**Background**

People who have lost a hand below the elbow need a powered hand for cooking, washing, tools and shopping bags. We supply prosthetics clinics, which build the forearm socket and fit the hand to it. We want a myoelectric prosthetic hand, steered by muscle signals, for the left side and a small adult. It is a premium product: reliability and low mass come before price, but clinics do compare prices.

**Goals**

- Four fingers and a thumb that form power, tripod and key grips. The wearer changes grips without using the other hand.
- 13 N at each fingertip and 24 N at the thumb tip.
- Full closing of the fingers, and a full change of thumb position, within 1 s each.
- 20 kg carried in hooked fingers, at any angle of the forearm. A grip or a carried load must hold without draining the battery.
- Knocks and overloads, from the front or the side, must not break a finger.
- The wearer can set the hand's angle to the forearm: at least 270 degrees of turn, 20 degrees of bend toward the palm and 10 toward the back.
- The fingertips work a touch screen.
- All drives can be stopped at the hand itself.

**Constraints**

- 200 a year.
- Mass 430 g.
- No longer than 205 mm from the fitting's lower end to the longest fingertip. Palm no wider than 82 mm without the thumb.
- The forearm socket ends in a face 48 mm across. The fitting may take up 15 mm of depth inside it, and the clinic must be able to laminate it in without the hand.
- Supply from the socket: 7.4 V, 37 W at most, with two electrode signals.
- Sealed to IP67, for daily use in water, soap and dirt.
- Clinics must be able to exchange a finger.

**Design reasoning**

**What the loads ask of a knuckle**

Carrying sets the strength of the hand and gripping sets its motors. 20 kg is 196 N. A handle in hooked fingers lies about 18 mm from the knuckle axes, so an even share is 49 N × 18 mm = 0.9 N m a finger. Handles are seldom even, so I allow 2.5 N m on one finger. With the forearm level, the same load hangs about 88 mm from the wrist's bending axis, which makes 17 N m there.

The middle joint should follow the knuckle through a link, because a second motor per finger has no room. The tip then moves faster than the knuckle and costs torque. The worst point on the longest finger is about 20 degrees into closing, where the tip segment turns 2.25 times as fast as the knuckle: 13 N × (35.5 × 2.25 + 39 × cos 42°) mm = 1.4 N m. The thumb has no outer joint. Its tip is 69 mm from its pivot, so 24 N needs 1.7 N m.

**Where six motors go**

A motor inside each finger would leave the palm free, but the little finger has only 29 mm between its joints and a 10 mm gearmotor with encoder is 34 mm long. The four finger motors therefore lie lengthwise in the palm, behind their knuckles. The middle finger's motor ends 66 mm above the fitting's lower end, just above the main board's upper edge at 62 mm.

The thumb carries its own motor, in the same housing as a finger's, so one drive serves five times. A sixth, 26 mm motor lies across the palm and swings the thumb through 88 degrees, from beside the index to opposite the fingers. A thumb set by hand would save that motor, but the brief wants grips changed without the other hand.

**Holding without current, and letting go**

Bevel gears would waste less power, but they run backwards under load, so every knuckle would need a brake. I take a single-start worm of module 0.4 on a 28-tooth wheel. Its lead angle is 4.6 degrees against a friction angle of 5.7 for greased, phosphated steel, so it locks itself. The price is an efficiency of about 0.42.

- Speed: 20,000 rpm / (36 × 28) is 119 deg/s, or 0.7 s for 84 degrees.
- Torque: 3.5 mN m/A × 36 × 0.8 × 28 × 0.42 is 1.19 N m/A, or about 1.13 after bushes and seals. The finger limit of 1.25 A gives 1.4 N m, and the thumb's 1.5 A gives 1.7.
- Thumb swing: the 25:1 motor runs at 171 deg/s and gives about 0.42 N m at 0.55 A.

A self-locking drive cannot yield to a knock, so each wheel drives its shaft through a sprung dog clutch. Two disc springs push twelve round dogs into 45 degree notches. At 425 N on a 5.1 mm radius the slope alone gives 2.2 N m. Friction should raise that to about 3.5, and a shim sets each clutch on a torque rig. It falls in again 30 degrees on, and the finger then homes on its open stop.

At 3.5 N m the wheel's 5.6 mm pitch radius puts 625 N along the worm. A thrust bearing rated 720 N at rest takes it. The motor shaft floats in the worm and drives it by a cross pin, which keeps that thrust off the gearhead's shaft. I estimate 1,100 MPa on the wheel's flanks in a thumb grip, too much for bronze, so worm and wheel are both case-hardened 16MnCr5.

For knocks from the side, each finger's housing swings up to 3 degrees each way on a 5 mm shoulder screw, the little finger's only 1.2 degrees inward. A rubber block round all four knuckles brings it back.

**A wrist that is set by hand**

A powered wrist would add a seventh drive to a hand already short of mass. The wearer turns this one against two acetal washers under a 130 N wave spring. At a friction of 0.25 they hold about 130 N × (16.5 + 17.1) mm × 0.25 = 1.1 N m, and a lug ends the turn at 300 degrees.

Friction cannot hold the bend: 17 N m at a 14 mm radius and a friction of 0.2 would need a clamp of 6 kN. A pawl with two teeth drops into notched steel sectors instead, at 25 degrees toward the palm, straight, and 15 degrees back. Each tooth takes 17.3 N m / (2 × 13.1 mm) = 660 N. That bends its 3 × 1.7 mm root to about 390 MPa, in steel of 900 MPa strength.

The collar is a separate knurled ring, so the clinic laminates it alone. The hand then plugs in, and a nut clamps it without twisting the supply lead.

**Frame, covers and water**

At 200 a year I mill and turn most of the metal. Chassis, housings and finger bones are 7075 aluminium. The shells have a wall of 2.2 mm, 1.2 under the pads and coverplate, and 0.9 round the end of the little finger's motor. Printed PA12 needs no tool for them. Only the rubber needs moulds. The tips are a conductive NBR compound.

The middle joints stay open and drain. Water is stopped further in, by O-rings at the knuckles, sealant between the shells, a bellows inside the wrist and bonded stretch cloth round wrist and thumb. The thumb's cloth has a hidden tuck, because the thumb both swings and bends.

**Wiring, building, servicing**

Every motor has its own ribbon and plug on the main board. The thumb's ribbon has a free loop of 58 mm across its joint. At stall a finger draws 1.25² × 3.5 / 7.4 = 0.74 A from the supply and the thumb 1.06 A, 4.0 A together. The controller keeps the sum under 5 A while they move, which leaves no room for the electronics. Three keys and five lights sit on the back of the hand, and one key puts all the bridges to sleep.

Each clutch is set before it enters its housing, and the worm is then screwed in along the wheel. Thumb, chassis and wrist plate go together next, then wrist, board, rubber block, fingers and shells. Cloth, pads and coverplate follow. To exchange a finger, the clinic unclips the coverplate, peels off the pads and cuffs, opens the shells, pulls the finger's plug and undoes one shoulder screw. Pads, cuffs, the cloth bonded to them and the sealant are renewed.

**Check against the brief**

- Fingertip 13 N: just missed, at the longest finger's worst point. 1.4 N m needed, 1.4 available, no margin, and the link's friction comes on top. A slower gearhead must supply the torque; the closing time leaves room for it.
- Thumb 24 N: to be tested, also without margin, and with the same remedy.
- Closing within 1 s: met for the free fingers, 0.7 s. The thumb's swing takes 0.5 s without its cloth, and is to be tested with it.
- 20 kg: missed with the forearm level and the load uneven; otherwise to be tested. The clutches stay seated to an estimated 3.3 N m against 2.5. The whole load on one finger, 3.5 N m, may slip its clutch. The brief hangs it in the fingers together, so the wearer's manual rules out one finger alone. With the forearm level, an uneven load may also turn the hand: the wrist spring's 1.1 N m balances 196 N only up to 5.6 mm beside the axis. The turn needs a toothed latch, released by hand, that holds the whole load on the little finger: 196 N × 30 mm = 5.9 N m. At the stop lug's radius of 17.3 mm that is 340 N on its teeth. Their place beside the lug's groove, the latch's spring and a release that passes the seals have still to be worked out.
- Holding without current: to be tested. The locking margin is one degree of friction angle. If a shaken load creeps, the worm needs a smaller lead angle.
- Overload and side knocks: to be tested. An open finger knocked backward lands on its stop after 2.5 degrees, where the clutch cannot relieve it. The strength of link and finger halves there has still to be worked out.
- Grips: to be tested, with the cloth on.
- Wrist: met, with 300 degrees of turn against 270, and 25 and 15 of bend against 20 and 10.
- Touch screen: to be tested.
- Stop at the hand: met, by the lock key.
- Size: met, 185 mm long against 205, and 73 mm across the palm against 82.
- Fitting: met. The wrist is 48 mm across, like the socket's face, and the collar takes 9 mm of the 15 allowed. The collar is laminated alone.
- Supply: missed. 37 W is 5 A at 7.4 V. The controller's limit of 5 A on the motors and the electronics' 0.15 A make 5.15 A, or 38 W. The limit must drop to 4.8 A, which isn't in the model yet. Two of the supply socket's six poles carry the electrode signals.
- Mass: missed. I estimate 483 g against 430. The motors alone are 90 g, and the sixth drive is the price of the powered thumb swing. Without the sixth motor it would still be 471 g, so I ask the buyer: may the hand weigh 483 g, and somewhat more with the latch?
- IP67: to be tested.
- Finger exchange: to be tested. The finger comes out by one screw and one plug, but the clinic has to renew the bonded covers and their seal.
- Price: not costed. It has to be before release, since clinics compare.

Four weak spots remain. Steel running on steel needs a wear trial. The thumb's cloth is stretched an estimated 1.9 times at the ends of travel, and the knit gives about 2, so the tuck must be made deeper. The worm's rear ball bearing reaches its 180 N rating when a clutch lets go; a stronger one must be found if repeated slips dent it. Four fingers closing on the thumb could slip its clutch, so the controller stops them at 0.65 A.

I have not put the turn latch into the model that follows. Its lack holds up the release, because a bag could fall, and so do the slower gearhead, the lower current limit, the costing and the buyer's answer on mass.

design.py (build123d, millimetres) builds the pieces and their assembly, and ends with product, the parts list, where each made piece names the folder of its shop programs. Its other words: bodies: what moves as one, the first standing still; joins: how the copies of a body hold; joints: a tree, each at 0 in the pose drawn; stops: copies that meet at the end of a range; loops: pins that close a linkage; couples: gears, screws, belts and cables; followers: pushed along until they touch; springs: their two ends; cables: drawn only; order: each copy with the way it comes from, and how far; show: about six seconds of the product at work; stands: false if it is held, hung or bolted down; mounted: what a wall, door or bench holds; slings: cloth or cord fast to two bodies; bends: pressed aside as the other moves; in_place: wound, tied or threaded where it sits; carries: the load of its use; yearly: how many are made in a year; spec: the ratings, loads, sizes and flows of such a product; drives: what moves each axis; tools: tool points with their payload. Part 1 of 4:

FILE: design.py
"""Myoelectric hand, left, small, with the low-profile wrist: six worm and gear drives, coupled fingers, a passive wrist."""

import math
from bisect import bisect
from functools import cache
from itertools import accumulate

from build123d import *

# z runs from the collar to the fingertips, +x to the thumb, +y out of the palm. Turned pieces are lists of (radius, z).

PITCH = {1.6: 0.35, 2: 0.4, 2.5: 0.45, 3: 0.5}  # ISO coarse threads
SINK = {2: 3.8, 2.5: 5.6}  # heads of ISO 14581 M2 and ISO 10642 M2.5
PIN_D, PIN_SEAT, PIN_SLIP = 2, 1.98, 2.03  # ISO 2338 and hardened ISO 8734 dowels, m6; the reamed holes in which they are pressed, and in which they slide

# ---- Skin
# A row is a section: z, left, right, back, palm; the y of its left and right ends; the x of its back and palm crowns;
# how full it is at back left, back right and on the palm side (2 is an ellipse).
PALM_ROWS = (
    (13, -24, 24, -24, 24, 0, 0, 0, 0, 2, 2, 2),
    (19, -24.1, 24, -24.1, 23.6, 0, 0, 0, 0, 2, 2, 2),
    (28, -25.8, 25.6, -24.2, 21.9, 0, 0, 0, 1, 2.1, 2.1, 2.2),
    (38, -28.7, 28.8, -24, 19.4, 0, 0, 1, 2, 2.2, 2.2, 2.6),
    (50, -32.5, 31.6, -22.9, 16.4, 0, 0, 2, 2, 2.3, 2.4, 3.2),
    (62, -35.5, 33, -22, 14.4, 0, 0, 2, 1, 2.3, 2.65, 3.8),
    (76, -37.7, 33.6, -20.7, 13, 0, 0, 3, 0, 2.4, 3, 4.3),
    (91, -39.2, 34, -18.9, 12, 0, 0, 4, -2, 2.4, 3.2, 4.6),
    (100, -38.5, 34.3, -17.5, 11.5, 0, 0, 4, -2, 2.4, 3.4, 4.6),
    (108, -37.2, 33.3, -16.3, 11, 0, 0, 4, -2, 2.4, 3.7, 4.6),
    (117, -35.5, 31, -14.6, 10.5, 0, 0, 4, -2, 2.4, 4, 4.6))
BOOT_ROWS = (
    (22, 15, 22, 1, 11, 8, 6, 19, 18, 2, 2, 2),
    (24.5, 13.5, 28.8, -2, 15.5, 10, 7, 22, 20, 2, 2, 2),
    (29, 10.5, 36.3, -4.5, 19, 12.5, 8.5, 23, 21, 2, 1.9, 2.1),
    (37, 6.7, 43.9, -6, 20.7, 14, 10, 24, 23, 2, 1.9, 2.3),
    (45, 5, 49, -6.5, 21.5, 13.5, 11.5, 25, 26, 2, 1.9, 2.4),
    (55, 5, 52.5, -6.5, 22.6, 11.5, 13, 27, 31, 2, 1.9, 2.4),
    (66, 7, 53.9, -4.5, 24, 10.3, 14.5, 29, 37, 2, 1.9, 2.2),
    (73, 11, 54.2, -1.5, 24.6, 9.5, 15.5, 31, 41, 2, 2, 2),
    (76.5, 20, 54.2, 2, 24.9, 9.5, 16, 35, 43, 2, 2, 1.9),
    (79, 31.5, 54.1, 6, 25.1, 13, 16.3, 41, 44, 2, 2, 2),
    (81.5, 35, 53.9, 8, 25.3, 16.5, 16.5, 44.5, 44.5, 2, 2, 2))
THUMB_COLLAR_ROWS = (
    (81.5, 35, 53.9, 8, 25.3, 16.5, 16.5, 44.5, 44.5, 2, 2, 2),
    (85, 35.9, 53.6, 8.8, 25.7, 17.2, 17.2, 44.7, 44.7, 2, 2, 2),
    (88, 36.6, 53.5, 9.7, 26.3, 18, 18, 45, 45, 2, 2, 2))
THUMB_TIP_ROWS = (
    THUMB_COLLAR_ROWS[-1],
    (92, 37.2, 53.9, 10.8, 27.3, 19, 19, 45.3, 45.3, 2.1, 2, 2.1),
    (97, 37.4, 54.2, 12, 28.5, 20.3, 20.3, 45.3, 45.3, 2.2, 2, 2.1),
    (101, 37.4, 53.3, 12.9, 29.4, 21.2, 21.2, 45.2, 45.2, 2.2, 2.1, 2.2),
    (105, 37.5, 51.8, 13.6, 30, 21.8, 21.8, 44.8, 44.8, 2.3, 2.3, 2.3),
    (110, 38.2, 50.4, 14.5, 30.4, 22.4, 22.4, 44.8, 44.8, 2.3, 2.4, 2.3),
    (115, 40.1, 49.8, 16.2, 29.5, 22.9, 22.9, 45.6, 45.6, 2.2, 2.4, 2.3),
    (118.5, 42.6, 49.5, 18.4, 27.8, 23.1, 23.1, 46.5, 46.5, 2.1, 2.2, 2.1),
    (120.2, 44.7, 48.9, 20.5, 25.8, 23.1, 23.1, 47, 47, 2, 2, 2),
    (120.8, 46.4, 47.9, 22.2, 24.1, 23.1, 23.1, 47.1, 47.1, 2, 2, 2))
COLLAR_SKIRT = 1.5
THUMB_SEAM = ((46.8, 119.7), (43.2, 107), (36.6, 96.5))  # x, z
CLOTH = 0.5
TAPE = 0.3
COVER = 1.5  # coverplate, palm pad and panel
SHELL = 2.7  # from the skin to the shells' inside
SHELL_FOOT, SHELL_SPLIT = 43.5, 3
COVER_FOOT, PAD_START = 49.7, 0.2
SEAM = ((-44, 85.3), (-8, 99), (16, 101.8), (38, 99))  # x, z: the knuckle block's foot
BLOCK_TOP = ((-44, 99.3), (-12, 112.8), (12, 115.6), (38, 111.3))
VALLEY_HALF, VALLEY_LONG, VALLEY_DEEP, VALLEY_RISE, VALLEY_OUT = 8.5, 17, 2, 4, 0.35  # between the knuckles
COVER_EDGE = ((13, COVER_FOOT), (21.2, 51.9), (25, 57.6), (28.1, 68.8), (31.6, 79.5), (32, 84))
PAD_EDGE = ((-19, COVER_FOOT), (-9.4, 51.6), (-3.7, 56.6), (-2, 65.5), (1.5, 76), (8.3, 82.7), (18.6, 84.5), (28, 83.8), (38, 81))
CUFF_TOP = 82.2  # beside the thumb
PAD_GROOVES, PAD_GROOVE_TOP, PAD_GROOVE_PITCH = 10, 97.5, 4.3
PAD_GROOVE_APEX, PAD_GROOVE_SWEEP, PAD_GROOVE_R, PAD_GROOVE_DEPTH = 16, 135, 2.6, 0.5
SIDE_PAD_X, SIDE_PAD_Y, SIDE_GROOVES, SIDE_GROOVE_TOP, SIDE_GROOVE_PITCH = 28, (-9.8, 7.5), 4, 97, 3.6  # on the index's side
PANEL_AT, PANEL_SIZE = (-1, 64.3), (43, 17)
BUTTON_PITCH, BUTTON_D, BUTTON_DISH = 13.3, 10, 0.35
LIGHT_PITCH, LIGHT_RISE, LIGHT_D, LIGHT_LONG = BUTTON_PITCH / 2, 6.2, 1.2, 0.9
ROOT_TURN, ROOT_FROM = 35, 9  # the boot's root is drawn as seen from this angle between +x and +y: across, z
RIM_TAPE = ((-9, 81), (-0.7, 79.8), (4.4, 75.3), (8.1, 65.5), (11.2, 52), (13.2, 40), (12.5, 30.5), (7.7, 24.3), (-0.6, 21), (-10.5, 20), (-16.3, 21.8), (-20.1, 26.5), (-23.6, 36), (-25.5, 48),
            (-26.2, 62), (-24.7, 72.5), (-21.7, 78.3), (-17, 80.6))
RIM_CLIMB, RIM_CLIMB_BACK, RIM_JOINT = 2.4, 1.3, ((4, 15), (12.5, 85))  # how high the tape rises on the boot, and how much more on the back; the y and z where its halves meet
THUMB_OPENING, THUMB_OPENING_R = ((-19.6, 65.2), (-19.6, 44), (-14.5, 26.5), (2, 26.5), (7.5, 41), (5, 65.6)), 6.5  # in cuffs and gusset
FILM, FOLD_WIDE, TUCK_FOOT = 0.15, 2, 45  # above TUCK_FOOT the gusset is bonded along its opening only
CUFF_RELIEF = ((-1, 40), (-1, 80.5), (-5, 80.5), (-10, 72), (-12, 62), (-12, 40))  # y, z
SEAM_TAPE_WIDE, CUFF_TAPE_Y, CUFF_TAPE_Z = 8, (-4.5, 3.5), (16.7, 80.4)  # inside the seams
BOOT_TAPE = ((46.3, 83), (43.5, 68), (36.5, 56), (24, 47), (8, 40.5))  # x, z
TAPE_WIDE = 5
MARK_SIZE, MARK_WIDE = (15, 6.5), 1.1

# ---- Fingers: the knuckle's x, y, z; its fan and roll; the size
FINGERS = {"index": ((24, 0.6, 112.2), 1.9, -2.5, "medium"), "middle": ((5.4, -0.4, 114.5), -0.5, 0, "long"),
           "ring": ((-13.2, 0.5, 111.3), -3.1, 2.5, "medium"), "little": ((-29.8, 3.8, 105.1), -5.5, 4, "short")}
SIZES = {"long": (39, 35.5), "medium": (37, 31), "short": (29, 25.5)}  # knuckle to middle joint, middle joint to tip
REST, CURL = 7.5, 21.5  # the open finger's lean at its knuckle and its middle joint
HOOK_AT = 18  # from the knuckle to a carried handle
FLEXION, SPLAYS = 84, {"index": (-3, 3), "middle": (-3, 3), "ring": (-3, 3), "little": (-3, 1.2)}
FINGER_HALF, FORK_IN, FORK_R = 7.5, 5.75, 8.7
FORK_ROOM_AT, FORK_ROOM_R, FORK_BRIDGE, FORK_BLEND = -1.4, 12, 8.2, 3
SLOT_HALF, CHEEK_R, NOSE_R, NOSE_ROOM = 3.9, 5.7, 6, 6.3
NOTCH = 12.5  # on the palm side, behind the middle joint
SLEEVE_ROOT, SLEEVE_BACK, SLEEVE_PALM = 9.9, 3.3, 14
SLEEVE_SEAT, SLEEVE_PROUD, SLEEVE_PLAY, BOND = 0.55, 0.33, 0.25, 0.03
PIVOT_D, PIVOT_HEAD_D, PIVOT_SEAT, PIVOT_RELIEF = 3.5, 7, 6, 0.8
PIVOT_SHOULDER = 0.6  # under the screw's head: the floor of its socket
PIVOT_THREAD_AT = -PIVOT_SHOULDER - PIVOT_RELIEF
PIVOT_SLEEVE = ((0, 1.2), (2.4, 1.2), (3.2, 0.9), (3.5, 0.5), (3.5, 0), (1.735, 0), (1.735, -10.9), (1.535, -11.1), (0, -11.1))  # it ends 0.3 short of the screw's shoulder
PIVOT_SCREW = ((0, 1.2), (2.4, 1.2), (3.2, 0.9), (3.5, 0.5), (3.5, 0), (1.7, 0), (1.7, -PIVOT_SHOULDER), (0.75, -PIVOT_SHOULDER), (0.75, PIVOT_THREAD_AT), (1, PIVOT_THREAD_AT),
               (1, -4.55), (0.75, -4.8), (0, -4.8))  # its head clamps the halves
PIVOT_TAP, SOCKET_AF, SOCKET_DEEP = 4.6, 2, 1
PIVOT_BUSH_D, PIVOT_BUSH_LONG = 5, 2.5
PIVOT_BUSH = ((1.785, 0), (2.525, 0), (2.525, PIVOT_BUSH_LONG), (1.785, PIVOT_BUSH_LONG))  # the press closes its bore to 3.52
CORE_HALF, TANG_SHORT, TANG_PALM, TANG_CATCH = 3.7, 7.5, 2.2, (15, 1.6, 0.6)  # the catch's place, radius and depth
TIP_FOOT = ((-9, -3.5), (-5.9, -2.3), (-2.6, 5.75), (6.5, 13.4))  # y, z: where the rubber begins
RIB_PITCH, RIB_R, RIB_DEPTH, TIP_SEAM = 1.6, 0.65, 0.35, (0.3, 0.2)  # the seam round a ribbed pad, wide and deep
LINK_THICK, LINK_SLOT, LINK_HALF, LINK_EYE, LINK_HOLE = 2, 2.3, 1.3, 1.85, 2.03
LINK_ROOT, LINK_CRANK, LINK_CRANK_ANGLE = 8.9, 7.3, 39  # the pins' places at the knuckle and at the middle joint
CRANK_SCREW, CRANK_THREAD = (3, 0.8, 4.5, 2), 1.6  # its head, across and high; its shoulder and its thread, long
CRANK_SEAT, CRANK_PILOT = 5.4, (1.85, 5.9)  # reamed on both sides of the link; the drill's size and depth
LINK_KNEE = (-1.5, 6)  # bowed round the worm wheel
OPEN_STOP, OPEN_STOP_TOP = {"long": 0.1, "medium": 0.2, "short": 0.35}, 14.5  # y and z of the nose that the link meets 2.5 degrees past open
CORE_SLOT = ((8.3, -12), (8.3, 2.5))
SAW_D = 20  # the cutter of the link's slots

# ---- Knuckle drive, five alike: x along the pivot, z along the finger. The thumb's rotator has the same worm
HOUSING_HALF, HOUSING_BACK, HOUSING_PALM = 5.5, 13, 9.6
CROWN_BACK, CROWN_PALM, SOCKET_SQUEEZE, SIDE_SQUEEZE = 4.1, 1.1, 0.4, 0.8  # a full splay takes 0.47 of the squeeze at the sides
TAIL_END, FOOT_END, FOOT_TOP, FOOT_UNDER, FOOT_HEEL, SPLAY_AT = -14.5, -24, -2.9, 1, -12, -18
LINK_SLOT_FLOOR, LINK_SLOT_SWEEP = 6.9, (3, 48)
MODULE, WHEEL_TEETH, WHEEL_HALF, WORM_PITCH_D, BACKLASH, THROAT_R = 0.4, 28, 1.5, 5, 0.04, 3
CENTRES = (MODULE * WHEEL_TEETH + WORM_PITCH_D) / 2
LEAD = math.pi * MODULE
LEAD_ANGLE = math.degrees(math.atan(MODULE / WORM_PITCH_D))  # 4.6, under the 5.7 of greased, phosphated steel: it locks itself
WORM_HALF, WORM_BORE, WORM_BORE_DEEP, WORM_END = 3, 2, 4.4, -11.2
NOSE_BUSH, FRONT_AT = (2, 5, 1.5), 3.6
THRUST_BEARING, THRUST_AT = (3, 8, 3.5), -4.65  # BA 3: 720 N at rest, against 300 N in a grip and 625 N when the clutch lets go
SHIM, REAR_BEARING = (6, 7.95, 0.2), (3, 8, 3)  # 693: 180 N at rest, against 90 N in a grip and 180 N when the clutch lets go
SHIM_AT = THRUST_AT - THRUST_BEARING[2] - SHIM[2]
REAR_AT = SHIM_AT - REAR_BEARING[2]  # the thrust passes through the shim and this bearing's outer ring into the motor's nose
WORM = ((0, 5.1), (0.85, 5.1), (0.985, 4.95), (0.985, 3.55), (1.9, 3.55), (1.9, WORM_HALF), (2.9, 2), (2.9, -2), (1.9, -WORM_HALF),
        (1.9, THRUST_AT), (1.489, THRUST_AT), (1.489, WORM_END + 0.15), (1.35, WORM_END), (0, WORM_END))
WORM_ROOM_D, WHEEL_ROOM_D = 6.2, 12.5
MOTOR_D, MOTOR_LONG, ROTATOR_LONG, GEARHEAD_LONG, ENCODER_LONG = 10, 34, 26, 7.5, 1.5
NOSE_D, NOSE_PITCH, NOSE_LONG, NOSE_TAP = 8.5, 0.5, REAR_AT - TAIL_END, 3.9
MOTOR_SHAFT_D, MOTOR_REACH = 1.97, 6.8
DRIVE_PIN, DRIVE_SLOT = (0.95, 2.8), (1, 1.3)  # the cross pin of a motor's shaft; the width and depth of its slot
SHAFT_D, SQUARE, SHAFT_SQUARE, SHAFT_TAP, SHAFT_SINK, DISC_SEAT = 5, 3.6, 3.56, 4.6, 2.6, 7
JOURNAL_D, JOURNAL_AT, SPRING_GUIDE_D, SLEEVE_STOP = 8, 3.65, 6, 4.2
DISC_SPRING, DISC_SPRING_FITTED, DISC_SPRINGS = (12, 6.2, 0.6), 0.775, 2  # 0.95 high when free: 394 N as fitted, 425 N when the dogs start over their edges, 640 N when they are out
SETTING_SHIM = (6.2, 8, 0.1)  # 0.02 more raises the clutch's torque by 0.15 N m
LUGS_END = SETTING_SHIM[2] + DISC_SPRINGS * DISC_SPRING_FITTED - JOURNAL_AT
WHEEL_BORE, WHEEL_ROOT_D = 5.04, MODULE * (WHEEL_TEETH - 2.4)
LUGS, LUG_SWEEP, LUG_THICK, LUG_PLAY, WINDOW_WIDE = 6, 14, 0.95, 0.06, 1.04  # the hub's lugs, and the wheel's windows in which they slide
LUG_R = (WHEEL_BORE + WHEEL_ROOT_D) / 4  # midway between bore and roots, which leaves the wheel two even walls
DOGS, DOG_R, DOG_ROUND, DOG_BLEND, DOG_FOOT, DOG_TOP = 12, (4.5, 5.7), 0.75, 0.5, 2.5, 2.9
DOG_FACE, DOG_FLANK, NOTCH_FLOOR, NOTCH_START = 2.65, 45, 3, 4.3  # the sleeve's face, and its notches
DOG_LIFT = DOG_TOP - DOG_FACE
WHEEL_BOSS_D, WHEEL_RECESS, HUB_BACK = 2 * LUG_R - WINDOW_WIDE, 0.6, WHEEL_HALF + DOG_LIFT + 0.05
LUG_ROOT = HUB_BACK - WHEEL_RECESS
WHEEL_BOSS = ((WHEEL_BORE / 2, WHEEL_HALF), (WHEEL_BOSS_D / 2, WHEEL_HALF), (WHEEL_BOSS_D / 2, DOG_FACE - 0.03), (WHEEL_BORE / 2, DOG_FACE - 0.03))
DOG_HUB = ((LUG_R - LUG_THICK / 2, LUGS_END), (LUG_R + LUG_THICK / 2, LUGS_END), (LUG_R + LUG_THICK / 2, HUB_BACK), (DOG_R[1] - 0.3, HUB_BACK), (DOG_R[1], HUB_BACK + 0.3), (DOG_R[1], DOG_TOP),
           (DOG_R[0], DOG_TOP), (DOG_R[0], DOG_FOOT), (LUG_R - LUG_THICK / 2, DOG_FOOT))  # its rim is chamfered to clear the worm
JOURNAL_END = ((JOURNAL_D / 2, FORK_IN - 0.3), (JOURNAL_D / 2 - 0.3, FORK_IN))
DOG_SLEEVE = ((2.485, DOG_FACE), (DOG_R[1], DOG_FACE), (DOG_R[1], JOURNAL_AT - 0.1), (JOURNAL_D / 2, JOURNAL_AT - 0.1), *JOURNAL_END, (1.75, FORK_IN), (1.75, SLEEVE_STOP), (2.485, SLEEVE_STOP))
CLUTCH_SEAT = ((SHAFT_D / 2, -WHEEL_HALF), (SPRING_GUIDE_D / 2, -WHEEL_HALF), (SPRING_GUIDE_D / 2, -JOURNAL_AT))
SHAFT = ((0, 6.9), (2.2, 6.9), (2.5, 6.6), *CLUTCH_SEAT, (JOURNAL_D / 2, -JOURNAL_AT), *((r, -z) for r, z in JOURNAL_END), (2.5, -FORK_IN), (2.5, -6.6), (2.2, -6.9), (0, -6.9))
SEAL_AT, KNUCKLE_SEAL, BUSH_SEAT, BUSH_SEAT_D = 4.75, (JOURNAL_D, 0.8), 5.1, 14
END_PLAY = 0.2  # of a housing's bushes in their fork
BUSH_FACE = FORK_IN - END_PLAY / 2
KNUCKLE_BUSH = ((4.055, JOURNAL_AT), (5.97, JOURNAL_AT), (6.275, JOURNAL_AT + 0.3), (6.275, BUSH_SEAT), (6.9, BUSH_SEAT), (6.9, BUSH_FACE), (4.67, BUSH_FACE), (4.67, SEAL_AT),
                (4.055, SEAL_AT))  # the press closes its bore to 8.06
DISC_THICK = 1
PIVOT_DISC = ((1.1, 0), (5.2, 0), (5.2, 0.55), (2.4, DISC_THICK), (1.9, DISC_THICK), (1.1, 0.2))
SPLAY_THREAD, SPLAY_PITCH, SPLAY_HOLE, SPLAY_SINK, SPLAY_HEAD, SPLAY_SOCKET = 4, 0.5, 5, 1.75, 3, (2.5, 1.8)
SPLAY_SCREW = ((0, SPLAY_HEAD), (3.5, SPLAY_HEAD), (3.5, 2.8), (2.48, 1.78), (2.48, 0), (1.65, 0), (1.65, -0.8), (2, -0.8), (2, -3.4), (1.65, -3.75), (0, -3.75))

# ---- Thumb
ROTATOR_AT, ROTATOR_TURN = (16, 4), -12
THUMB_TURN, THUMB_OUT, THUMB_Z, THUMB_LEAN, THUMB_ROLL = 14, 20, 54, 5, 10
THUMB_SWING, THUMB_FLEX = 88, (-56, 14)
SWING_LUG, SWING_OVERRUN = (3, 8), 2  # on the spindle's lid, wide and long; it runs in a notch of the mount
MOUNT_R, MOUNT_HIGH, MOUNT_NOTCH, MOUNT_TAP = 8.3, 10.2, 8.6, 3.6
MOUNT = ((TAIL_END, -3), (TAIL_END, -13.2), (-7.5, -15.4), (0, -14.8), (6.8, -10.8), (6.8, -4), (-7, 4.4), (-10.3, 3.2))  # x along the worm
MOUNT_SCREWS, MOUNT_DOWELS, DOWEL_DEEP = ((-8.7, 1.9), (-6, -13.4)), ((-10, -1.8), (-1.5, -12.9)), 3.6
HUB_REACH, HUB_LOW, HUB_HIGH, HUB_END_R, HUB_PIN = 9.4, 0.3, 8.7, 4.4, 5.4
CHEEK_THICK, CHEEK_START, CHEEK_EYE, CHEEK_SCREW, CHEEK_DOWELS = 2, 1.8, 6.8, (7.5, 2.8), ((4.3, 2.7), (7, 6.3))
THUMB_HOOD_R, THUMB_ROOF, THUMB_EAVES, THUMB_SOCKET = 7, 2.6, (3.4, 2.3), (-12.6, -25.1, -22.8)  # the socket's mouth, floor and step
THUMB_PLAY, THUMB_RELIEF_D, THUMB_CLAMP = 0.03, 2.5, 0.1  # the screw's shoulder stays THUMB_CLAMP off the foot
THUMB_SINK = round(2 * (SPLAY_SCREW[2][0] + THUMB_ROOF - SPLAY_SCREW[2][1] - THUMB_CLAMP), 2)
THUMB_AXIS, THUMB_BORE, THUMB_BORE_END, DRILL_POINT = (-0.3, -CENTRES), 11, -50.4, 118  # 0.5 clear of the motor in the way of a grip, and 0.8 beside it for the ribbon
THUMB_NOSE_R, THUMB_TUBE_R, THUMB_BEAD, THUMB_BLADE = 6.6, 6.3, -38, (3, -55)  # the blade's thickness and root
THUMB_NOSE = ((0, THUMB_SOCKET[1]), (THUMB_NOSE_R, THUMB_SOCKET[1]), (THUMB_NOSE_R, -33), (THUMB_TUBE_R, -33.3), (THUMB_TUBE_R, THUMB_BEAD + 0.5), (THUMB_NOSE_R, THUMB_BEAD + 0.2),
              (THUMB_NOSE_R, THUMB_BEAD - 0.2), (THUMB_TUBE_R, THUMB_BEAD - 1), (THUMB_TUBE_R, -50.6), (5.6, -51.5), (3.6, -53), (3, -59), (2, -60), (0, -60))
RIBBON_WINDOW, RIBBON_EXIT = (7.5, 4), -27.8  # the window passes the plug

# ---- Wrist
WRIST_R, COLLAR_R, COLLAR_HIGH, SEAT_TOP, SEAT_STEP, SEAT_FOOT, WASHER = 24, 22, 9, 10.5, 7.5, 4, 0.5
COLLAR_THREAD, LEDGE_TOP, SEAT_BORE, SEAT_D, SEAT_FLANGE_D = 41, 2.5, 36, 38.3, 40.1
CLOCK_NOTCHES, SEAT_KEYS, SEAT_KEY, KEY_PLAY = 12, 4, (4, 1.5), 0.1  # the seat's keys, wide and high, set the wrist's dead sector in steps of 30 degrees
COLLAR = ((SEAT_BORE / 2, 0), (21.4, 0), (COLLAR_R, 0.6), (COLLAR_R, COLLAR_HIGH), (COLLAR_THREAD / 2, COLLAR_HIGH), (COLLAR_THREAD / 2, SEAT_FOOT), (20.6, SEAT_FOOT), (20.6, LEDGE_TOP),
          (SEAT_BORE / 2, LEDGE_TOP))  # laminated into the socket
WRIST_SEAT = ((SEAT_BORE / 2, LEDGE_TOP - SEAT_KEY[1]), (SEAT_FLANGE_D / 2 - 0.3, LEDGE_TOP - SEAT_KEY[1]), (SEAT_FLANGE_D / 2, LEDGE_TOP - SEAT_KEY[1] + 0.3), (SEAT_FLANGE_D / 2, SEAT_FOOT), (SEAT_D / 2, SEAT_FOOT),
              (SEAT_D / 2, SEAT_TOP - 0.3), (SEAT_D / 2 - 0.3, SEAT_TOP), (15.55, SEAT_TOP), (15.05, 10), (15.05, SEAT_STEP), (SEAT_BORE / 2, SEAT_STEP))
NUT_BORE, NUT_THREAD, NUT_RIM, NUT_NOTCH = 38.4, (4.4, 7.9), (9.2, 10.8), (4, 1.6)  # two notches for a fork spanner, wide and deep
COUPLING_NUT = ((NUT_BORE / 2, SEAT_FOOT), (20.1, SEAT_FOOT), *((COLLAR_THREAD / 2, z) for z in NUT_THREAD), (20, NUT_THREAD[1]), (20, NUT_RIM[0]), (COLLAR_R, NUT_RIM[0]), (COLLAR_R, NUT_RIM[1] - 0.3),
                (COLLAR_R - 0.3, NUT_RIM[1]), (NUT_BORE / 2, NUT_RIM[1]))
SPIGOT_D, FINE_PITCH, RETAINER_TOP, BASE_WEB, BASE_FLOOR = 28, 0.75, 5.1, 11.5, 14
WRIST_SEAL_AT, WRIST_SEAL = 8.85, (28.3, 1)
WRIST_BASE = ((0, BASE_WEB), (12.3, BASE_WEB), (12.3, 0.6), (13.5, 0.6), (14, 1.1), (14, 3.6), (13.45, 3.6), (13.45, RETAINER_TOP), (14.6, RETAINER_TOP), (15, 5.5), (15, 8.2), (14.22, 8.2),
              (14.22, 9.5), (15, 9.5), (15, 11), (21.3, 11), (21.3, 11.8), (23.7, 11.8), (WRIST_R, 12.1), (WRIST_R, 13), (23.5, 13), (23.5, 16.5), (22.3, 16.5), (22.3, 14.5), (19.55, 14.5),
              (19.55, BASE_FLOOR), (0, BASE_FLOOR))
RETAINER = ((14, 0.6), (17, 0.6), (17.8, 1.4), (17.8, RETAINER_TOP), (15.7, RETAINER_TOP), (15.7, 6.85), (15.1, 6.85), (15.1, RETAINER_TOP), (14, RETAINER_TOP))
SPANNER_AT, SPANNER_D, SPANNER_DEEP = 15.7, 1.5, 2
FRICTION_WASHER, THRUST_WASHER = (30.3, 35.6), (30.3, 38.2)
WAVE_SPRING, WAVES = (31.7, 35.6, 0.6, 1.9), 4
WRIST_TURN, STOP_AT, STOP_GROOVE, STOP_DEEP, STOP_LUG = 300, 17.3, 2.1, 1.5, (2, 1.7, 10)  # the seat's lug: wide, high, and its sweep in degrees
WRIST_Z, WRIST_LOCKS = 26, (-15, 0, 25)
YOKE_R, YOKE_TOP, LUG_X, LUG_HALF, LUG_TOP = 19.5, 17.2, (8.3, 12.3), 4.5, 31.5
PALM_POST, BACK_POST = (4, (7.9, 15.1), 30), (6.9, (-18, -14.3), LUG_TOP)  # half the width, y, top
YOKE_SCREWS, YOKE_TAP, YOKE_WINDOW, YOKE_SLOT_END = ((-10.2, 0), (10.2, 0), (0, 10.2)), 6.2, (12, 16, -6), (-2.5, 0)
WRIST_BUSH = (4, 5.5, 4, 9.5, 0.75)
EAR_X, SECTOR_THICK, SECTOR_SCREW_Z = (5.2, 7.5), 3, 34
WRIST_SCREW = ((0, 6.7), (3.1, 6.7), (3.5, 6.3), (3.5, 4.9), (1.98, 4.9), (1.98, 0), (1.49, 0), (1.49, -1.5), (1.15, -1.5), (1.15, -2.3), (1.5, -2.3), (1.5, -4.95), (1.15, -5.3), (0, -5.3))
NOTCH_R, NOTCH_WIDE, SECTOR_R, SECTOR_PAST, HORN_REACH, TOE_REACH = 11.5, 1.75, 14, 10, 16, 10.5
PAWL, PAWL_TOOTH, PAWL_PLAY = (10.4, 5, 4, 1.5), (1.7, 1.7), 0.06  # wide, high, long, corner; its teeth, thick and long
BAR_D, BAR_END_D, BUTTON_Y, LOCK_SPRING_Y = 4, 3, 17.2, 10.2
LOCK_TRAVEL = round(BUTTON_Y - PALM_POST[1][1], 1)
LOCK_BAR = ((0, 19.7), (1.3, 19.7), (1.515, 19.4), (1.515, BUTTON_Y), (1.98, BUTTON_Y), (1.98, -SECTOR_R), (1.515, -SECTOR_R), (1.515, -17.5), (1.3, -17.8), (0, -17.8))
WRIST_BUTTON = ((BAR_END_D / 2, 0), (3.1, 0), (3.1, 2), (2.5, 2.6), (BAR_END_D / 2, 2.6))
LOCK_SPRING, CENTRING_SPRING = (5.1, 0.45), (5.4, 0.9)  # outside, wire
PLUNGERS, PLUNGER_D, PLUNGER_BORE, PLUNGER_BOSS_D, PLUNGER_FLANGE = ((11.4, -9.5), (11.4, 9.5)), 3, 5.6, 7.6, (28, 29)  # each holds 0.27 N m at neutral, against the hand's 0.24
PLATE_UNDER, PLATE_STEP, PLATE_TOP, PLATE_SHOULDER_R, PLATE_R, PLATE_BACK, PLATE_RECESS = 37.5, 39.2, 42.5, 16.6, 17.5, -10.8, (14.1, 2)
GLAND_AT, GLAND_D, CABLE_HOLE_AT, CABLE_HOLE_D, CABLE_SLOT, SUPPLY_D = (-6.2, 6.1), 6, (-10, 9.8), 4.5, 2.5, 2.3
BELLOWS_WALL = 0.8
BELLOWS = ((YOKE_R, 14.5), (YOKE_R, 17.5), (21.3, 19.5), (19.8, 21.4), (20.9, 23), (20.7, 27), (19.4, 29.5), (19.4, 32), (PLATE_SHOULDER_R, 36), (PLATE_SHOULDER_R, PLATE_STEP))  # its inside

# ---- Chassis, shells and boards
WEB_Y, SHELF_Z, SHELF_Y, DECK_Y, LITTLE_DECK_Y = (-9.3, -6.8), (64.5, 69.3), 9.3, (-1.2, 4.6), (2.6, 7.9)
COLUMN_X, ARM_Z, LEG_X, LEG_Y, LEG_TOP, RIB_Y = (-15, 4), (53.2, 59.3), -7.4, 12.3, 54, 4.6
CHASSIS = ((-22, PLATE_TOP), (COLUMN_X[1], PLATE_TOP), (COLUMN_X[1], ARM_Z[0]), (23.2, ARM_Z[0]), (23.2, ARM_Z[1]), (COLUMN_X[1], ARM_Z[1]), (COLUMN_X[1], SHELF_Z[0]), (21.5, SHELF_Z[0]),
           (21.5, 82), (30.7, 85), (30.7, 95), (28, 98.9), (12, 100), (2, 100.3), (-8, 98.5), (-22, 93.3), (-32, 89.7), (-34.7, 85), (-34.2, 79), (-22, 74), (COLUMN_X[0], 66), (COLUMN_X[0], 49), (-22, 49))
CHASSIS_BLENDS = ((4, 53.2), (4, 59.3), (4, 64.5), (21.5, 82), (-22, 74), (-15, 66), (-15, 49))
CHASSIS_WINDOWS = (((7, 72.6), (8, 6.6)), ((-4.5, 77), (7, 10)))  # the first passes the thumb's plug
ROTATOR_ROOM = ((-24, -1.2), (-2, -5.9), (-2, -12), (10, -12), (10, 11.7), (0.9, 4.4), (-24, 9.7))  # x, y: between the chassis' two legs
DECK_STEP, DECK_LIP = -21.8, -18.5
PLUG_REBATE_X, PLUG_REBATE_Y, PLUG_REBATE_Z = 18, -8.2, 57  # 1 mm over the plugs under the main board
DECK_REBATE_Y, DECK_REBATE = 6, ((-40, 70), (-32.4, 70), (-32.4, 89), (-14, 95.9), (-14, 100), (-40, 100))  # clears the shell and the block's skirt
CHASSIS_TAP, SPINDLE_SEAT_DEEP, SCREW_GRIP, BOSS_D = 5.7, 4, 2.8, 6.2
CHASSIS_SCREWS, CHASSIS_DOWELS = ((-11.6, -6.6), (-4.6, 9.6), (1.2, 9.6)), ((-7.5, -7), (-1.7, 8))
BACK_SCREWS, PALM_SCREWS, SHELL_SCREW = ((-3.6, 89), (14.4, 88.5), (14.4, 76)), ((-12.2, 73), (-12.5, 81), (14.4, 94.5)), (-28.7, 53.2)
PILLAR_D, SHELL_BOSS_D, SHELL_FLANGE, BACK_SCREW_LONG, BACK_SCREW_GRIP, PALM_SCREW_LONG = 4.6, 6, 2, 20, 5.6, 8
MOTOR_ROOM = (MOTOR_D + 0.3, MOTOR_LONG - GEARHEAD_LONG + 0.2)  # in the back shell, across and long
BLISTER_WALL, BLISTER_LONG, BLISTER_PLAY = 0.9, 7, 0.1  # the sealed wall round the end of the little finger's motor
SKIRT = (1.8, 1)  # of the knuckle block, inside the shells: deep and thick
HOOKS, HOOK_SIZE, HOOK_LONG, HOOK_BARB = ((-3.6, 79, -1), (-3.6, 95, 1), (14.4, 96, 1)), (3, 1.2), 8, 0.45
ROTATOR_Z, SPINDLE_END = PLATE_TOP + BUSH_SEAT, 41.95
SPINDLE_LID = (ROTATOR_Z + JOURNAL_AT, 52.5)
SPINDLE = ((0, 67.6), (1.7, 67.6), (1.98, 67.3), (1.98, 63.4), (2.3, 63.4), (2.49, 63.2), (2.49, 53.1), (3.1, SPINDLE_LID[1]), (SWING_LUG[1], SPINDLE_LID[1]), (SWING_LUG[1], SPINDLE_LID[0]),
           *((r, ROTATOR_Z - z) for r, z in CLUTCH_SEAT[::-1]), (2.5, SPINDLE_END + 0.3), (2.2, SPINDLE_END), (0, SPINDLE_END))
BOARD_Y, BOARD_THICK, BOARD_AT, BOARD_SIZE, BOARD_SCREWS, BOARD_BOSS_D = -11.5, 1, (0.6, 52), (45.2, 20), ((-19, 45.3), (20.5, 57.4)), 4.4
RADIO_ROOM, RADIO_ROOM_Z = ((15, BOARD_Y), (15, -15.6), (22.7, -15.6), (23.7, -14.6), (23.7, BOARD_Y)), (SHELL_FOOT - 1, 54.5)  # x, y: 1 over the module, and bevelled along the skin
FINGER_PLUGS, UNDER_PLUGS = {"little": -16.7, "ring": -7.6, "middle": 1.5, "index": 13}, {"rotator": -17.3, "thumb": 13}  # along the board's upper edge
SUPPLY_PLUG, PANEL_PLUG, PANEL_PLUG_HIGH = (-18.6, 53.5), (-10.8, 45.8), 3.9  # the panel's goes in from the back of the hand
PANEL_BOARD_Y, PANEL_BOARD_THICK, PANEL_BOARD_SIZE, TRAY_FLOOR, KEY_ROOF, SWITCH_HIGH = -16.3, 0.8, (32, 15, 2), 0.8, -18.9, 1.5
PANEL_WAY_Z, PANEL_WAY_WIDE, PLUG_HIGH, RIBBON, FLEX, GROMMET_WALL = 58.6, 9, 3.6, 0.7, 0.4, 0.4
SUPPLY_SOCKET = ((0, 2.4), (2.4, 2.4), (2.4, 0), (3.3, 0), (3.3, -1), (2.7, -1), (2.7, -6.5), (2.1, -6.5), (2.1, -2.5), (0, -2.5))


# ---- Helpers

def polar(r, angle):
    return r * math.cos(math.radians(angle)), r * math.sin(math.radians(angle))


def leaning(r, angle):
    """The (y, z) at r from a pivot, leaning from +z toward the palm."""
    return polar(r, 90 - angle)


def half_section(profile):
    with BuildSketch(Plane.XZ) as section:
        Polygon(*profile, align=None)
    return section.sketch


def bore(d, depth):
    """A flat-bottomed hole down from each current location."""
    Cylinder(d / 2, depth, align=(Align.CENTER, Align.CENTER, Align.MAX), mode=Mode.SUBTRACT)


def drill_depth(d, depth):
    return depth + 1.5 * PITCH[d] + 0.1


def tapped(d, depth):
    bore(d, depth)
    bore(d - PITCH[d], drill_depth(d, depth))


def sunk(d, head, above=0):
    """A 90 degree seat for a countersunk head, and room for the head above it."""
    Cone(d / 2, head / 2, (head - d) / 2, align=(Align.CENTER, Align.CENTER, Align.MAX), mode=Mode.SUBTRACT)
    if above:
        Cylinder(head / 2, above, align=(Align.CENTER, Align.CENTER, Align.MIN), mode=Mode.SUBTRACT)


def socket(z, across, deep):
    extrude(Plane.XY.offset(z) * hexagon(across), amount=-deep, mode=Mode.SUBTRACT)


def hexagon(across):
    with BuildSketch() as outline:
        RegularPolygon(across / 2, 6, major_radius=False)
    return outline.sketch


def block(x, y, z, mode=Mode.ADD):
    add(Solid.make_box(x[1] - x[0], y[1] - y[0], z[1] - z[0], Plane((x[0], y[0], z[0]))), mode=mode)


def facing(at, way):
    """A place whose z points that way."""
    return Plane(at, z_dir=way).location


def on_back(x, y, z):
    return facing((x, y, z), (0, -1, 0))


def on_palm(x, y, z):
    return facing((x, y, z), (0, 1, 0))


def oval(z, half, back, palm, mid, n_back, n_palm):
    return z, -half, half, back, palm, mid, mid, 0, 0, n_back, n_back, n_palm


@cache
def evened(rows, count):
    """Rows at even steps, on curves that pass through the given ones and never overshoot them."""
    steps = [math.hypot(b[0] - a[0], max(abs(v - u) for u, v in zip(a[1:5], b[1:5]))) for a, b in zip(rows, rows[1:])]
    rates = [[(v - u) / h for u, v in zip(a, b)] for a, b, h in zip(rows, rows[1:], steps)]
    slopes = [rates[0], *([2 * p * q / (p + q) if p * q > 0 else 0 for p, q in zip(a, b)] for a, b in zip(rates, rates[1:])), rates[-1]]
    out = []
    for i in range(count):
        s, k = i * sum(steps) / (count - 1), 0
        while k < len(steps) - 1 and s > steps[k]:
            s, k = s - steps[k], k + 1
        t, h = s / steps[k], steps[k]
        out.append(tuple((1 + 2 * t) * (1 - t) ** 2 * a + t * (1 - t) ** 2 * h * p + t * t * (3 - 2 * t) * b + t * t * (t - 1) * h * q
                         for a, b, p, q in zip(rows[k], rows[k + 1], slopes[k], slopes[k + 1])))
    return out


def row_at(rows, z):
    fine = evened(rows, 200)
    k = min(max(bisect([r[0] for r in fine], z), 1), len(fine) - 1)
    t = (z - fine[k - 1][0]) / (fine[k][0] - fine[k - 1][0])
    return [a + t * (b - a) for a, b in zip(fine[k - 1], fine[k])]


def height(row, x, side):
    """The y of a section at x, on the back (-1) or the palm (1)."""
    z, left, right, back, palm, y_left, y_right, x_back, x_palm, n_left, n_right, n_palm = row
    crown_x, crown_y = (x_palm, palm) if side > 0 else (x_back, back)
    end_x, end_y, n = (left, y_left, n_left) if x < crown_x else (right, y_right, n_right)
    n = n_palm if side > 0 else n
    return end_y + (crown_y - end_y) * max(1 - min((x - crown_x) / (end_x - crown_x), 1) ** n, 0) ** (1 / n)


def skin_y(x, z, side):
    return height(row_at(PALM_ROWS, z), x, side)


def section(row, spans):
    """A row's outline: one spline over the back and one over the palm."""
    edges = []
    for side in (-1, 1):
        across = [(row[1] + row[2]) / 2 - (row[2] - row[1]) / 2 * math.cos(math.pi * k / 400) for k in range(401)]
        fine = [Vector(x, y, row[0]) for x, y in zip(across, (row[5], *(height(row, x, side) for x in across[1:-1]), row[6]))]
        run = [0, *accumulate((b - a).length for a, b in zip(fine, fine[1:]))]
        spots = [(bisect(run, s := run[-1] * k / spans) - 1, s) for k in range(1, spans)]
        points = [fine[0], *(fine[i] + (fine[i + 1] - fine[i]) * ((s - run[i]) / (run[i + 1] - run[i])) for i, s in spots), fine[-1]]
        ways = [Vector(0, way * side * run[-1] / spans, 0) for way in (1, -1)]
        edges.append(Edge.make_spline(points, ways, parameters=list(range(spans + 1)), scale=False))
    return Wire(edges)


@cache
def body(rows, inset=0.0, count=14, spans=12):
    """A smooth solid through rows, or the one that lies inset under its skin."""
    rows = evened(rows, count)
    near = [(rows[max(k - 1, 0)], rows[min(k + 1, count - 1)]) for k in range(count)]
    moved = [(r[0], *(r[i] + inset * math.hypot(1, (b[i] - a[i]) / (b[0] - a[0])) * (1 if i % 2 else -1) for i in range(1, 5)), *r[5:]) for r, (a, b) in zip(rows, near)]
    return Solid.make_loft([section(r, spans) for r in moved])


def palm_body(inset=0.0):
    return body(PALM_ROWS, inset, 14, 16)


def boot_body(inset=0.0):
    return body(BOOT_ROWS, inset, 22, 12)


def flank(solid, side):
    """The curved face of a body's back (-1) or palm (1)."""
    return solid.faces().filter_by(GeomType.BSPLINE).sort_by(SortBy.AREA)[-2:].sort_by(lambda face: face.center(CenterOf.MASS).Y)[side > 0]


def through(outline, y=(-40, 40)):
    """An outline in x and z, drawn through the hand."""
    return Solid.extrude(Pos(0, y[0], 0) * (Plane.XZ * outline.face()), (0, y[1] - y[0], 0))


def arch(points):
    """Two arcs across the knuckles that meet without a kink."""
    first = ThreePointArc(*points[:3])
    TangentArc(points[2], points[3], tangent=first % 1)


@cache
def under_arch(points, foot=0):
    with BuildSketch() as outline:
        with BuildLine():
            arch(points)
            Polyline(points[3], (points[3][0], foot), (points[0][0], foot), points[0])
        make_face()
    return through(outline.sketch)

def gear_outline(module, teeth, backlash, shift=0.0):
    """Involute teeth at 20 degrees, with a tooth on +x; shift thickens them, between the same root and tip."""
    pitch, base = module * teeth / 2, module * teeth / 2 * math.cos(math.radians(20))
    root, tip = pitch - 1.2 * module, pitch + module
    unwound = lambda r: math.degrees(math.tan(math.acos(min(base / r, 1))) - math.acos(min(base / r, 1)))
    half = lambda r: 90 / teeth + math.degrees((shift * math.tan(math.radians(20)) - backlash / 2) / pitch) + unwound(pitch) - unwound(r)
    edges = []
    for k in range(teeth):
        up, down = ([Vector(*polar(r, 360 * k / teeth + way * half(r))) for r in (root, pitch, tip)[::-way]] for way in (-1, 1))
        edges += [Edge.make_three_point_arc(*up), Edge.make_line(up[2], down[0]), Edge.make_three_point_arc(*down),
                  Edge.make_line(down[2], Vector(*polar(root, 360 * (k + 1) / teeth - half(root))))]
    return Face(Wire(edges))


# ---- Places

def knuckle_place(finger):
    at, fan, roll, size = FINGERS[finger]
    return Pos(*at) * Rot(0, 0, -roll) * Rot(0, fan, 0)


def inner_place(finger):
    return knuckle_place(finger) * Rot(-REST, 0, 0)


def outer_place(finger):
    return inner_place(finger) * Pos(0, 0, SIZES[FINGERS[finger][3]][0]) * Rot(-CURL, 0, 0)


BRACKET_PLACE = Pos(*ROTATOR_AT, THUMB_Z) * Rot(0, 0, THUMB_TURN) * Rot(-THUMB_ROLL, 0, 0)
THUMB_SHAFT_PLACE = BRACKET_PLACE * Plane((THUMB_OUT, 0, 0), x_dir=(0, -1, 0), z_dir=(0, 0, -1)).location
THUMB_PLACE = THUMB_SHAFT_PLACE * Rot(-THUMB_LEAN, 0, 0)
MOUNT_PLACE = Pos(*ROTATOR_AT, PLATE_TOP) * Rot(0, 0, ROTATOR_TURN)
ROTATOR_PLACE = MOUNT_PLACE * Plane((0, 0, BUSH_SEAT), x_dir=(0, 0, -1), z_dir=(1, 0, 0)).location  # as a knuckle's, with the pivot upright
ALONG_PIVOT = Plane.YZ.location  # lays a turned piece along x
FLIP = Rot(180, 0, 0)


def spot(place, *at):
    return tuple((place * Pos(*at)).position)


def way(place, *along):
    return tuple((place * Pos(*along)).position - place.position)


def under_mount(places):
    """The (x, y) on the wrist plate of holes in the rotator's mount."""
    return tuple(spot(MOUNT_PLACE, x, y, 0)[:2] for x, y in places)


# ---- Covers of the palm

@cache
def cover_zone():
    with BuildSketch() as outline:
        with BuildLine():
            Spline(*COVER_EDGE, tangents=((1, 0), (0, 1)))
            Polyline(COVER_EDGE[-1], (COVER_EDGE[-1][0] + 1, 88), (COVER_EDGE[-1][0] + 1, 110), (-50, 110), (-50, COVER_FOOT), COVER_EDGE[0])
        make_face()
    return through(outline.sketch, (-40, -PAD_START))


@cache
def pad_zone(y=(PAD_START, 40)):
    with BuildSketch() as outline:
        with BuildLine():
            Spline(*PAD_EDGE, tangents=((1, 0), (1, -0.35)))
            Polyline(PAD_EDGE[-1], (PAD_EDGE[-1][0], 110), (-50, 110), (-50, COVER_FOOT), PAD_EDGE[0])
        make_face()
    return through(outline.sketch, y)


def side_zone(more=0.0):
    return split(pad_zone((SIDE_PAD_Y[0] - more, SIDE_PAD_Y[1] + more)), Plane.YZ.offset(SIDE_PAD_X), mode=Mode.PRIVATE)


def panel_zone(more=0.0):
    with BuildSketch() as outline:
        with Locations(PANEL_AT):
            SlotOverall(PANEL_SIZE[0] + 2 * more, PANEL_SIZE[1] + 2 * more)
    return through(outline.sketch, (-40, -5))


def hook_foot(x, z):
    return skin_y(x, z, -1) + COVER


def swung_motor(finger, end):
    """The back of a finger's gearhead at one end of its splay."""
    return knuckle_place(finger) * Pos(0, -CENTRES, SPLAY_AT) * Rot(0, SPLAYS[finger][end], 0) * Pos(0, 0, TAIL_END - SPLAY_AT - GEARHEAD_LONG)


def blister(more=0.0):
    """The back shell bulges round the little finger's motor, into a dish in the coverplate."""
    wall = BLISTER_WALL + more
    return swung_motor("little", 1) * Pos(0, 0, -MOTOR_ROOM[1] - wall) * Solid.make_cylinder(MOTOR_ROOM[0] / 2 + wall, BLISTER_LONG)


def make_coverplate():
    with BuildPart() as plate:
        add(palm_body())
        add(cover_zone() & under_arch(SEAM), mode=Mode.INTERSECT)
        add(palm_body(COVER - 0.1), mode=Mode.SUBTRACT)
        add(panel_zone(0.2), mode=Mode.SUBTRACT)
        add(blister(BLISTER_PLAY), mode=Mode.SUBTRACT)
        block((-45, -30), (-0.9, 1), (83.5, 95), Mode.SUBTRACT)  # notch for a fingernail
        block((SIDE_PAD_X, 40), (SIDE_PAD_Y[0] - 0.2, 0), (76, 110), Mode.SUBTRACT)  # the hidden side of this edge is blunt
        for x, z, side in HOOKS:
            foot, half = hook_foot(x, z), HOOK_SIZE[1] / 2
            catch = foot + HOOK_LONG - 1.6
            with BuildSketch(Plane.YZ.offset(x)):
                Polygon(*((y, z + side * rise) for y, rise in ((foot - 0.7, -half), (foot + HOOK_LONG, -half), (foot + HOOK_LONG, half - 0.2), (catch + 0.65, half + HOOK_BARB + 0.1),
                                                               (catch + 0.45, half + HOOK_BARB + 0.1), (catch, half), (foot - 0.7, half))[::side]), align=None)
            extrude(amount=HOOK_SIZE[0] / 2, both=True)
    return plate.part


def pad_groove(k):
    """The cutter of one furrow; it rises out of the pad at both ends."""
    top = PAD_GROOVE_TOP - k * PAD_GROOVE_PITCH
    level = lambda x: top - (x - PAD_GROOVE_APEX) ** 2 / (2 * PAD_GROOVE_SWEEP) * (1 - 0.03 * k)
    start = row_at(PALM_ROWS, level(-32))[1] + 3.5
    edge = [(a + (c - a) * t / 10, b + (d - b) * t / 10) for (a, b), (c, d) in zip(PAD_EDGE, PAD_EDGE[1:]) for t in range(10)]
    end = next((x for x, z in edge if z > level(x) - 2.2), 31.5)
    rings = []
    for i in range(11):
        x = start + (end - start) * (1 - math.cos(math.pi * i / 10)) / 2
        rise = PAD_GROOVE_R - PAD_GROOVE_DEPTH + {0: 0.7, 1: 0.3}.get(min(i, 10 - i), 0)
        rings.append(Wire.make_circle(PAD_GROOVE_R, Plane((x, skin_y(x, level(x), 1) + rise, level(x)), x_dir=(0, 1, 0), z_dir=(1, 0, 0))))
    return Solid.make_loft(rings)


@cache
def pad_outside():
    with BuildPart() as pad:
        add(palm_body())
        add(pad_zone() & under_arch(SEAM), mode=Mode.INTERSECT)
        block((SIDE_PAD_X, 40), SIDE_PAD_Y, (CUFF_TOP - 5, 110), Mode.SUBTRACT)
        for k in range(PAD_GROOVES):
            add(pad_groove(k), mode=Mode.SUBTRACT)
    return pad.part


def make_palm_pad():
    with BuildPart() as pad:
        add(pad_outside())
        add(palm_body(COVER), mode=Mode.SUBTRACT)
    return pad.part


@cache
def side_pad_outside():
    with BuildPart() as pad:
        add(palm_body())
        add(side_zone() & under_arch(SEAM), mode=Mode.INTERSECT)
        levels = [SIDE_GROOVE_TOP - k * SIDE_GROOVE_PITCH for k in range(SIDE_GROOVES)]
        with Locations(*(on_palm(row_at(PALM_ROWS, z)[2] + PAD_GROOVE_R - PAD_GROOVE_DEPTH, 0, z) for z in levels)):
            Cylinder(PAD_GROOVE_R, 30, mode=Mode.SUBTRACT)
    return pad.part


def make_side_pad():
    """The ribbed grip on the index's side of the palm."""
    with BuildPart() as pad:
        add(side_pad_outside())
        add(palm_body(COVER), mode=Mode.SUBTRACT)
    return pad.part


def buttons():
    return [(PANEL_AT[0] + k * BUTTON_PITCH, PANEL_AT[1]) for k in (-1, 0, 1)]


def lights():
    return [(PANEL_AT[0] + k * LIGHT_PITCH, PANEL_AT[1] + LIGHT_RISE) for k in range(-2, 3)]


def tray_zone(more, y):
    with BuildSketch() as outline:
        with Locations(PANEL_AT):
            RectangleRounded(PANEL_BOARD_SIZE[0] + 2 * more, PANEL_BOARD_SIZE[1] + 2 * more, PANEL_BOARD_SIZE[2] + more)
    return through(outline.sketch, y)


@cache
def panel_outside():
    """The keypad's face, with three dished buttons and five light windows."""
    with BuildPart() as dish:
        with BuildSketch(Plane.XZ):
            with BuildLine():
                TangentArc((0, -BUTTON_DISH - 0.3), (BUTTON_D / 2, -0.35), tangent=(1, 0))
                Polyline((BUTTON_D / 2, -0.35), (BUTTON_D / 2 + 0.4, 1), (0, 1), (0, -BUTTON_DISH - 0.3))
            make_face()
        revolve(axis=Axis.Z)
    with BuildPart() as panel:
        add(palm_body())
        add(panel_zone(), mode=Mode.INTERSECT)
        for x, z in buttons():
            out = Vector(skin_y(x + 4, z, -1) - skin_y(x - 4, z, -1), -8, skin_y(x, z + 4, -1) - skin_y(x, z - 4, -1)).normalized()
            add(facing((x, skin_y(x, z, -1), z), out) * dish.part, mode=Mode.SUBTRACT)
        with Locations(*(on_back(x, KEY_ROOF - 4, z) for x, z in lights())):
            bore(LIGHT_D, 4)
    return panel.part


@cache
def panel_underside():
    """What lies behind the keypad: the shell's face, and the room of the switches inside a rim that holds their board down."""
    board = PANEL_BOARD_Y - PANEL_BOARD_THICK
    with BuildPart() as room:
        add(palm_body(COVER))
        add(tray_zone(0.1, (-40, board)), mode=Mode.SUBTRACT)
        with BuildSketch(Plane.XZ.offset(-board)):
            with Locations(PANEL_AT):
                RectangleRounded(PANEL_BOARD_SIZE[0] - 1.5, PANEL_BOARD_SIZE[1] - 6, 1.5)
            with Locations(*((x, z - 0.7) for x, z in lights())):
                RectangleRounded(3, 3, 0.6)
        extrude(amount=board - KEY_ROOF)
    return room.part


def make_keypad():
    with BuildPart() as panel:
        add(panel_outside())
        add(panel_underside(), mode=Mode.SUBTRACT)
    return panel.part


def crown(x):
    """How far round the housing's crown has fallen at x, from 0 to 1."""
    edge = math.sin(math.radians(80))
    return (1 - math.sqrt(1 - (x / HOUSING_HALF * edge) ** 2)) / (1 - math.cos(math.radians(80)))


def tail_section(more=0.0, wider=None):
    """The section of a knuckle housing's tail."""
    wider = more if wider is None else wider
    with BuildSketch() as outline:
        with BuildLine():
            back = [(x * (1 + wider / HOUSING_HALF), CROWN_BACK * crown(x) - HOUSING_BACK - more) for x in (HOUSING_HALF * math.sin(math.radians(a)) for a in range(-90, 91, 15))]
            Spline(*back)
            Polyline(back[-1], (back[-1][0], FOOT_UNDER + more), (back[0][0], FOOT_UNDER + more), back[0])
        make_face()
    return outline.sketch


def crown_stations():
    return [HOUSING_HALF * math.sin(math.radians(a)) / math.sin(math.radians(80)) for a in range(-80, 81, 16)]


def housing_round(x):
    """The centre's y and the radius of the housing's round head at x, and the point where its heel begins."""
    back, palm = CROWN_BACK * crown(x) - HOUSING_BACK, HOUSING_PALM - CROWN_PALM * crown(x)
    centre, r = (back + palm) / 2, (palm - back) / 2
    return centre, r, Vector(x, centre + polar(r, -65)[0], polar(r, -65)[1])


def heel_outline(x):
    """A section of the socket round the housing's heel."""
    heel, foot = housing_round(x)[2], Vector(x, FOOT_UNDER, FOOT_HEEL)
    corners = (foot + (foot - heel) * 0.35, heel + (heel - foot) * 0.6, Vector(x, 0, -3))
    return Wire.make_polygon([(x * (1 - 0.9 * SIDE_SQUEEZE / HOUSING_HALF), corner.Y, corner.Z + SOCKET_SQUEEZE - 0.05) for corner in corners])


def knuckle_socket():
    """The room that a knuckle and its finger take in the rubber block, which is drawn tight, to seal all round the housing's tail."""
    with BuildPart() as room:
        extrude(tail_section(-SOCKET_SQUEEZE, -SIDE_SQUEEZE), amount=22, both=True)
        add(Solid.make_loft([heel_outline(x) for x in crown_stations()]))
        with BuildSketch(Plane.YZ):
            with Locations((0, 6)):
                SlotCenterToCenter(12, 2 * FORK_R + 0.8, rotation=90)
            with Locations((0, -6.5)):
                Rectangle(22, 24, align=(Align.MIN, Align.MIN))
        extrude(amount=9.8, both=True)
        with BuildSketch(Plane.XZ.offset(-0.5)):
            with Locations((0, -9.4)):
                RectangleRounded(2 * FINGER_HALF + 1.6, 16, 2.6, align=(Align.CENTER, Align.MIN))
        extrude(amount=-20)
    return room.part


def block_skirt():
    with BuildPart() as skirt:
        add(palm_body(SHELL + 0.1))
        add(Pos(0, 0, 0.5) * under_arch(SEAM) - Pos(0, 0, -SKIRT[0]) * under_arch(SEAM), mode=Mode.INTERSECT)
        add(palm_body(SHELL + 0.1 + SKIRT[1]), mode=Mode.SUBTRACT)
    return skirt.part


def valley(x, top):
    """The cutter of a valley between two knuckles; it blends into the back of the hand at its sides and its lower end."""
    sections = []
    for k in range(5):
        z, deep = top - VALLEY_LONG * k / 4, (VALLEY_DEEP + VALLEY_OUT) * (1 - k / 4) ** 1.3
        floor = [Vector(x + VALLEY_HALF * t, skin_y(x + VALLEY_HALF * t, z, -1) - VALLEY_OUT + deep * math.cos(t * math.pi / 2) ** 2, z) for t in (i / 4 for i in range(-4, 5))]
        corners = (floor[-1], floor[-1] - (0, 6, 0), floor[0] - (0, 6, 0), floor[0])
        sections.append(Wire([Edge.make_spline(floor, parameters=list(range(len(floor)))), *(Edge.make_line(a, b) for a, b in zip(corners, corners[1:]))]))
    return Solid.make_loft(sections)


def make_knuckle_block():
    """Rubber; it cushions the four drives and springs the fingers back from their splay. Its skirt, is sealed inside the shells' rim."""
    with BuildPart() as rubber:
        add(palm_body())
        add(under_arch(BLOCK_TOP) - under_arch(SEAM, -1), mode=Mode.INTERSECT)
        add(block_skirt())
        knuckles = [at for at, *_ in FINGERS.values()]
        for a, b in zip(knuckles, knuckles[1:]):
            add(valley((a[0] + b[0]) / 2, (a[2] + b[2]) / 2 + VALLEY_RISE), mode=Mode.SUBTRACT)
        for finger, side in (("index", 1), ("little", -1)):  # scoops beside the outer discs
            add(knuckle_place(finger) * Solid.make_cone(FORK_R - 0.5, 17, 5.5, Plane((side * 6.3, 0, 0), z_dir=(side, 0, 0))), mode=Mode.SUBTRACT)
        room = knuckle_socket()
        for finger in FINGERS:
            add(knuckle_place(finger) * room, mode=Mode.SUBTRACT)
    return rubber.part


# ---- Cuff and boot: waterproof stretch cloth in four panels and a gusset, with bonded tapes

def cloth(face, thick):
    """Cloth under a face of the skin, or a tape on it."""
    with BuildPart() as panel:
        thicken(face, amount=thick)
    return panel.part


def largest(shape):
    return max((face for part in (shape if isinstance(shape, list) else [shape]) for face in part.faces()), key=lambda face: face.area)


ROOT_PLANE = Plane.YZ.rotated((0, 0, ROOT_TURN)).offset(ROOT_FROM)


@cache
def rim_zone():
    with BuildPart() as zone:
        with BuildSketch(ROOT_PLANE):
            with BuildLine():
                Spline(*RIM_TAPE, periodic=True)
            make_face()
        extrude(amount=40, dir=ROOT_PLANE.z_dir)
    return zone.part


@cache
def thumb_opening(more=0.0):
    with BuildPart() as zone:
        with BuildSketch(ROOT_PLANE):
            Polygon(*THUMB_OPENING, align=None)
            fillet(vertices(), THUMB_OPENING_R)
            if more:
                offset(amount=more)
        extrude(amount=40)
    return zone.part
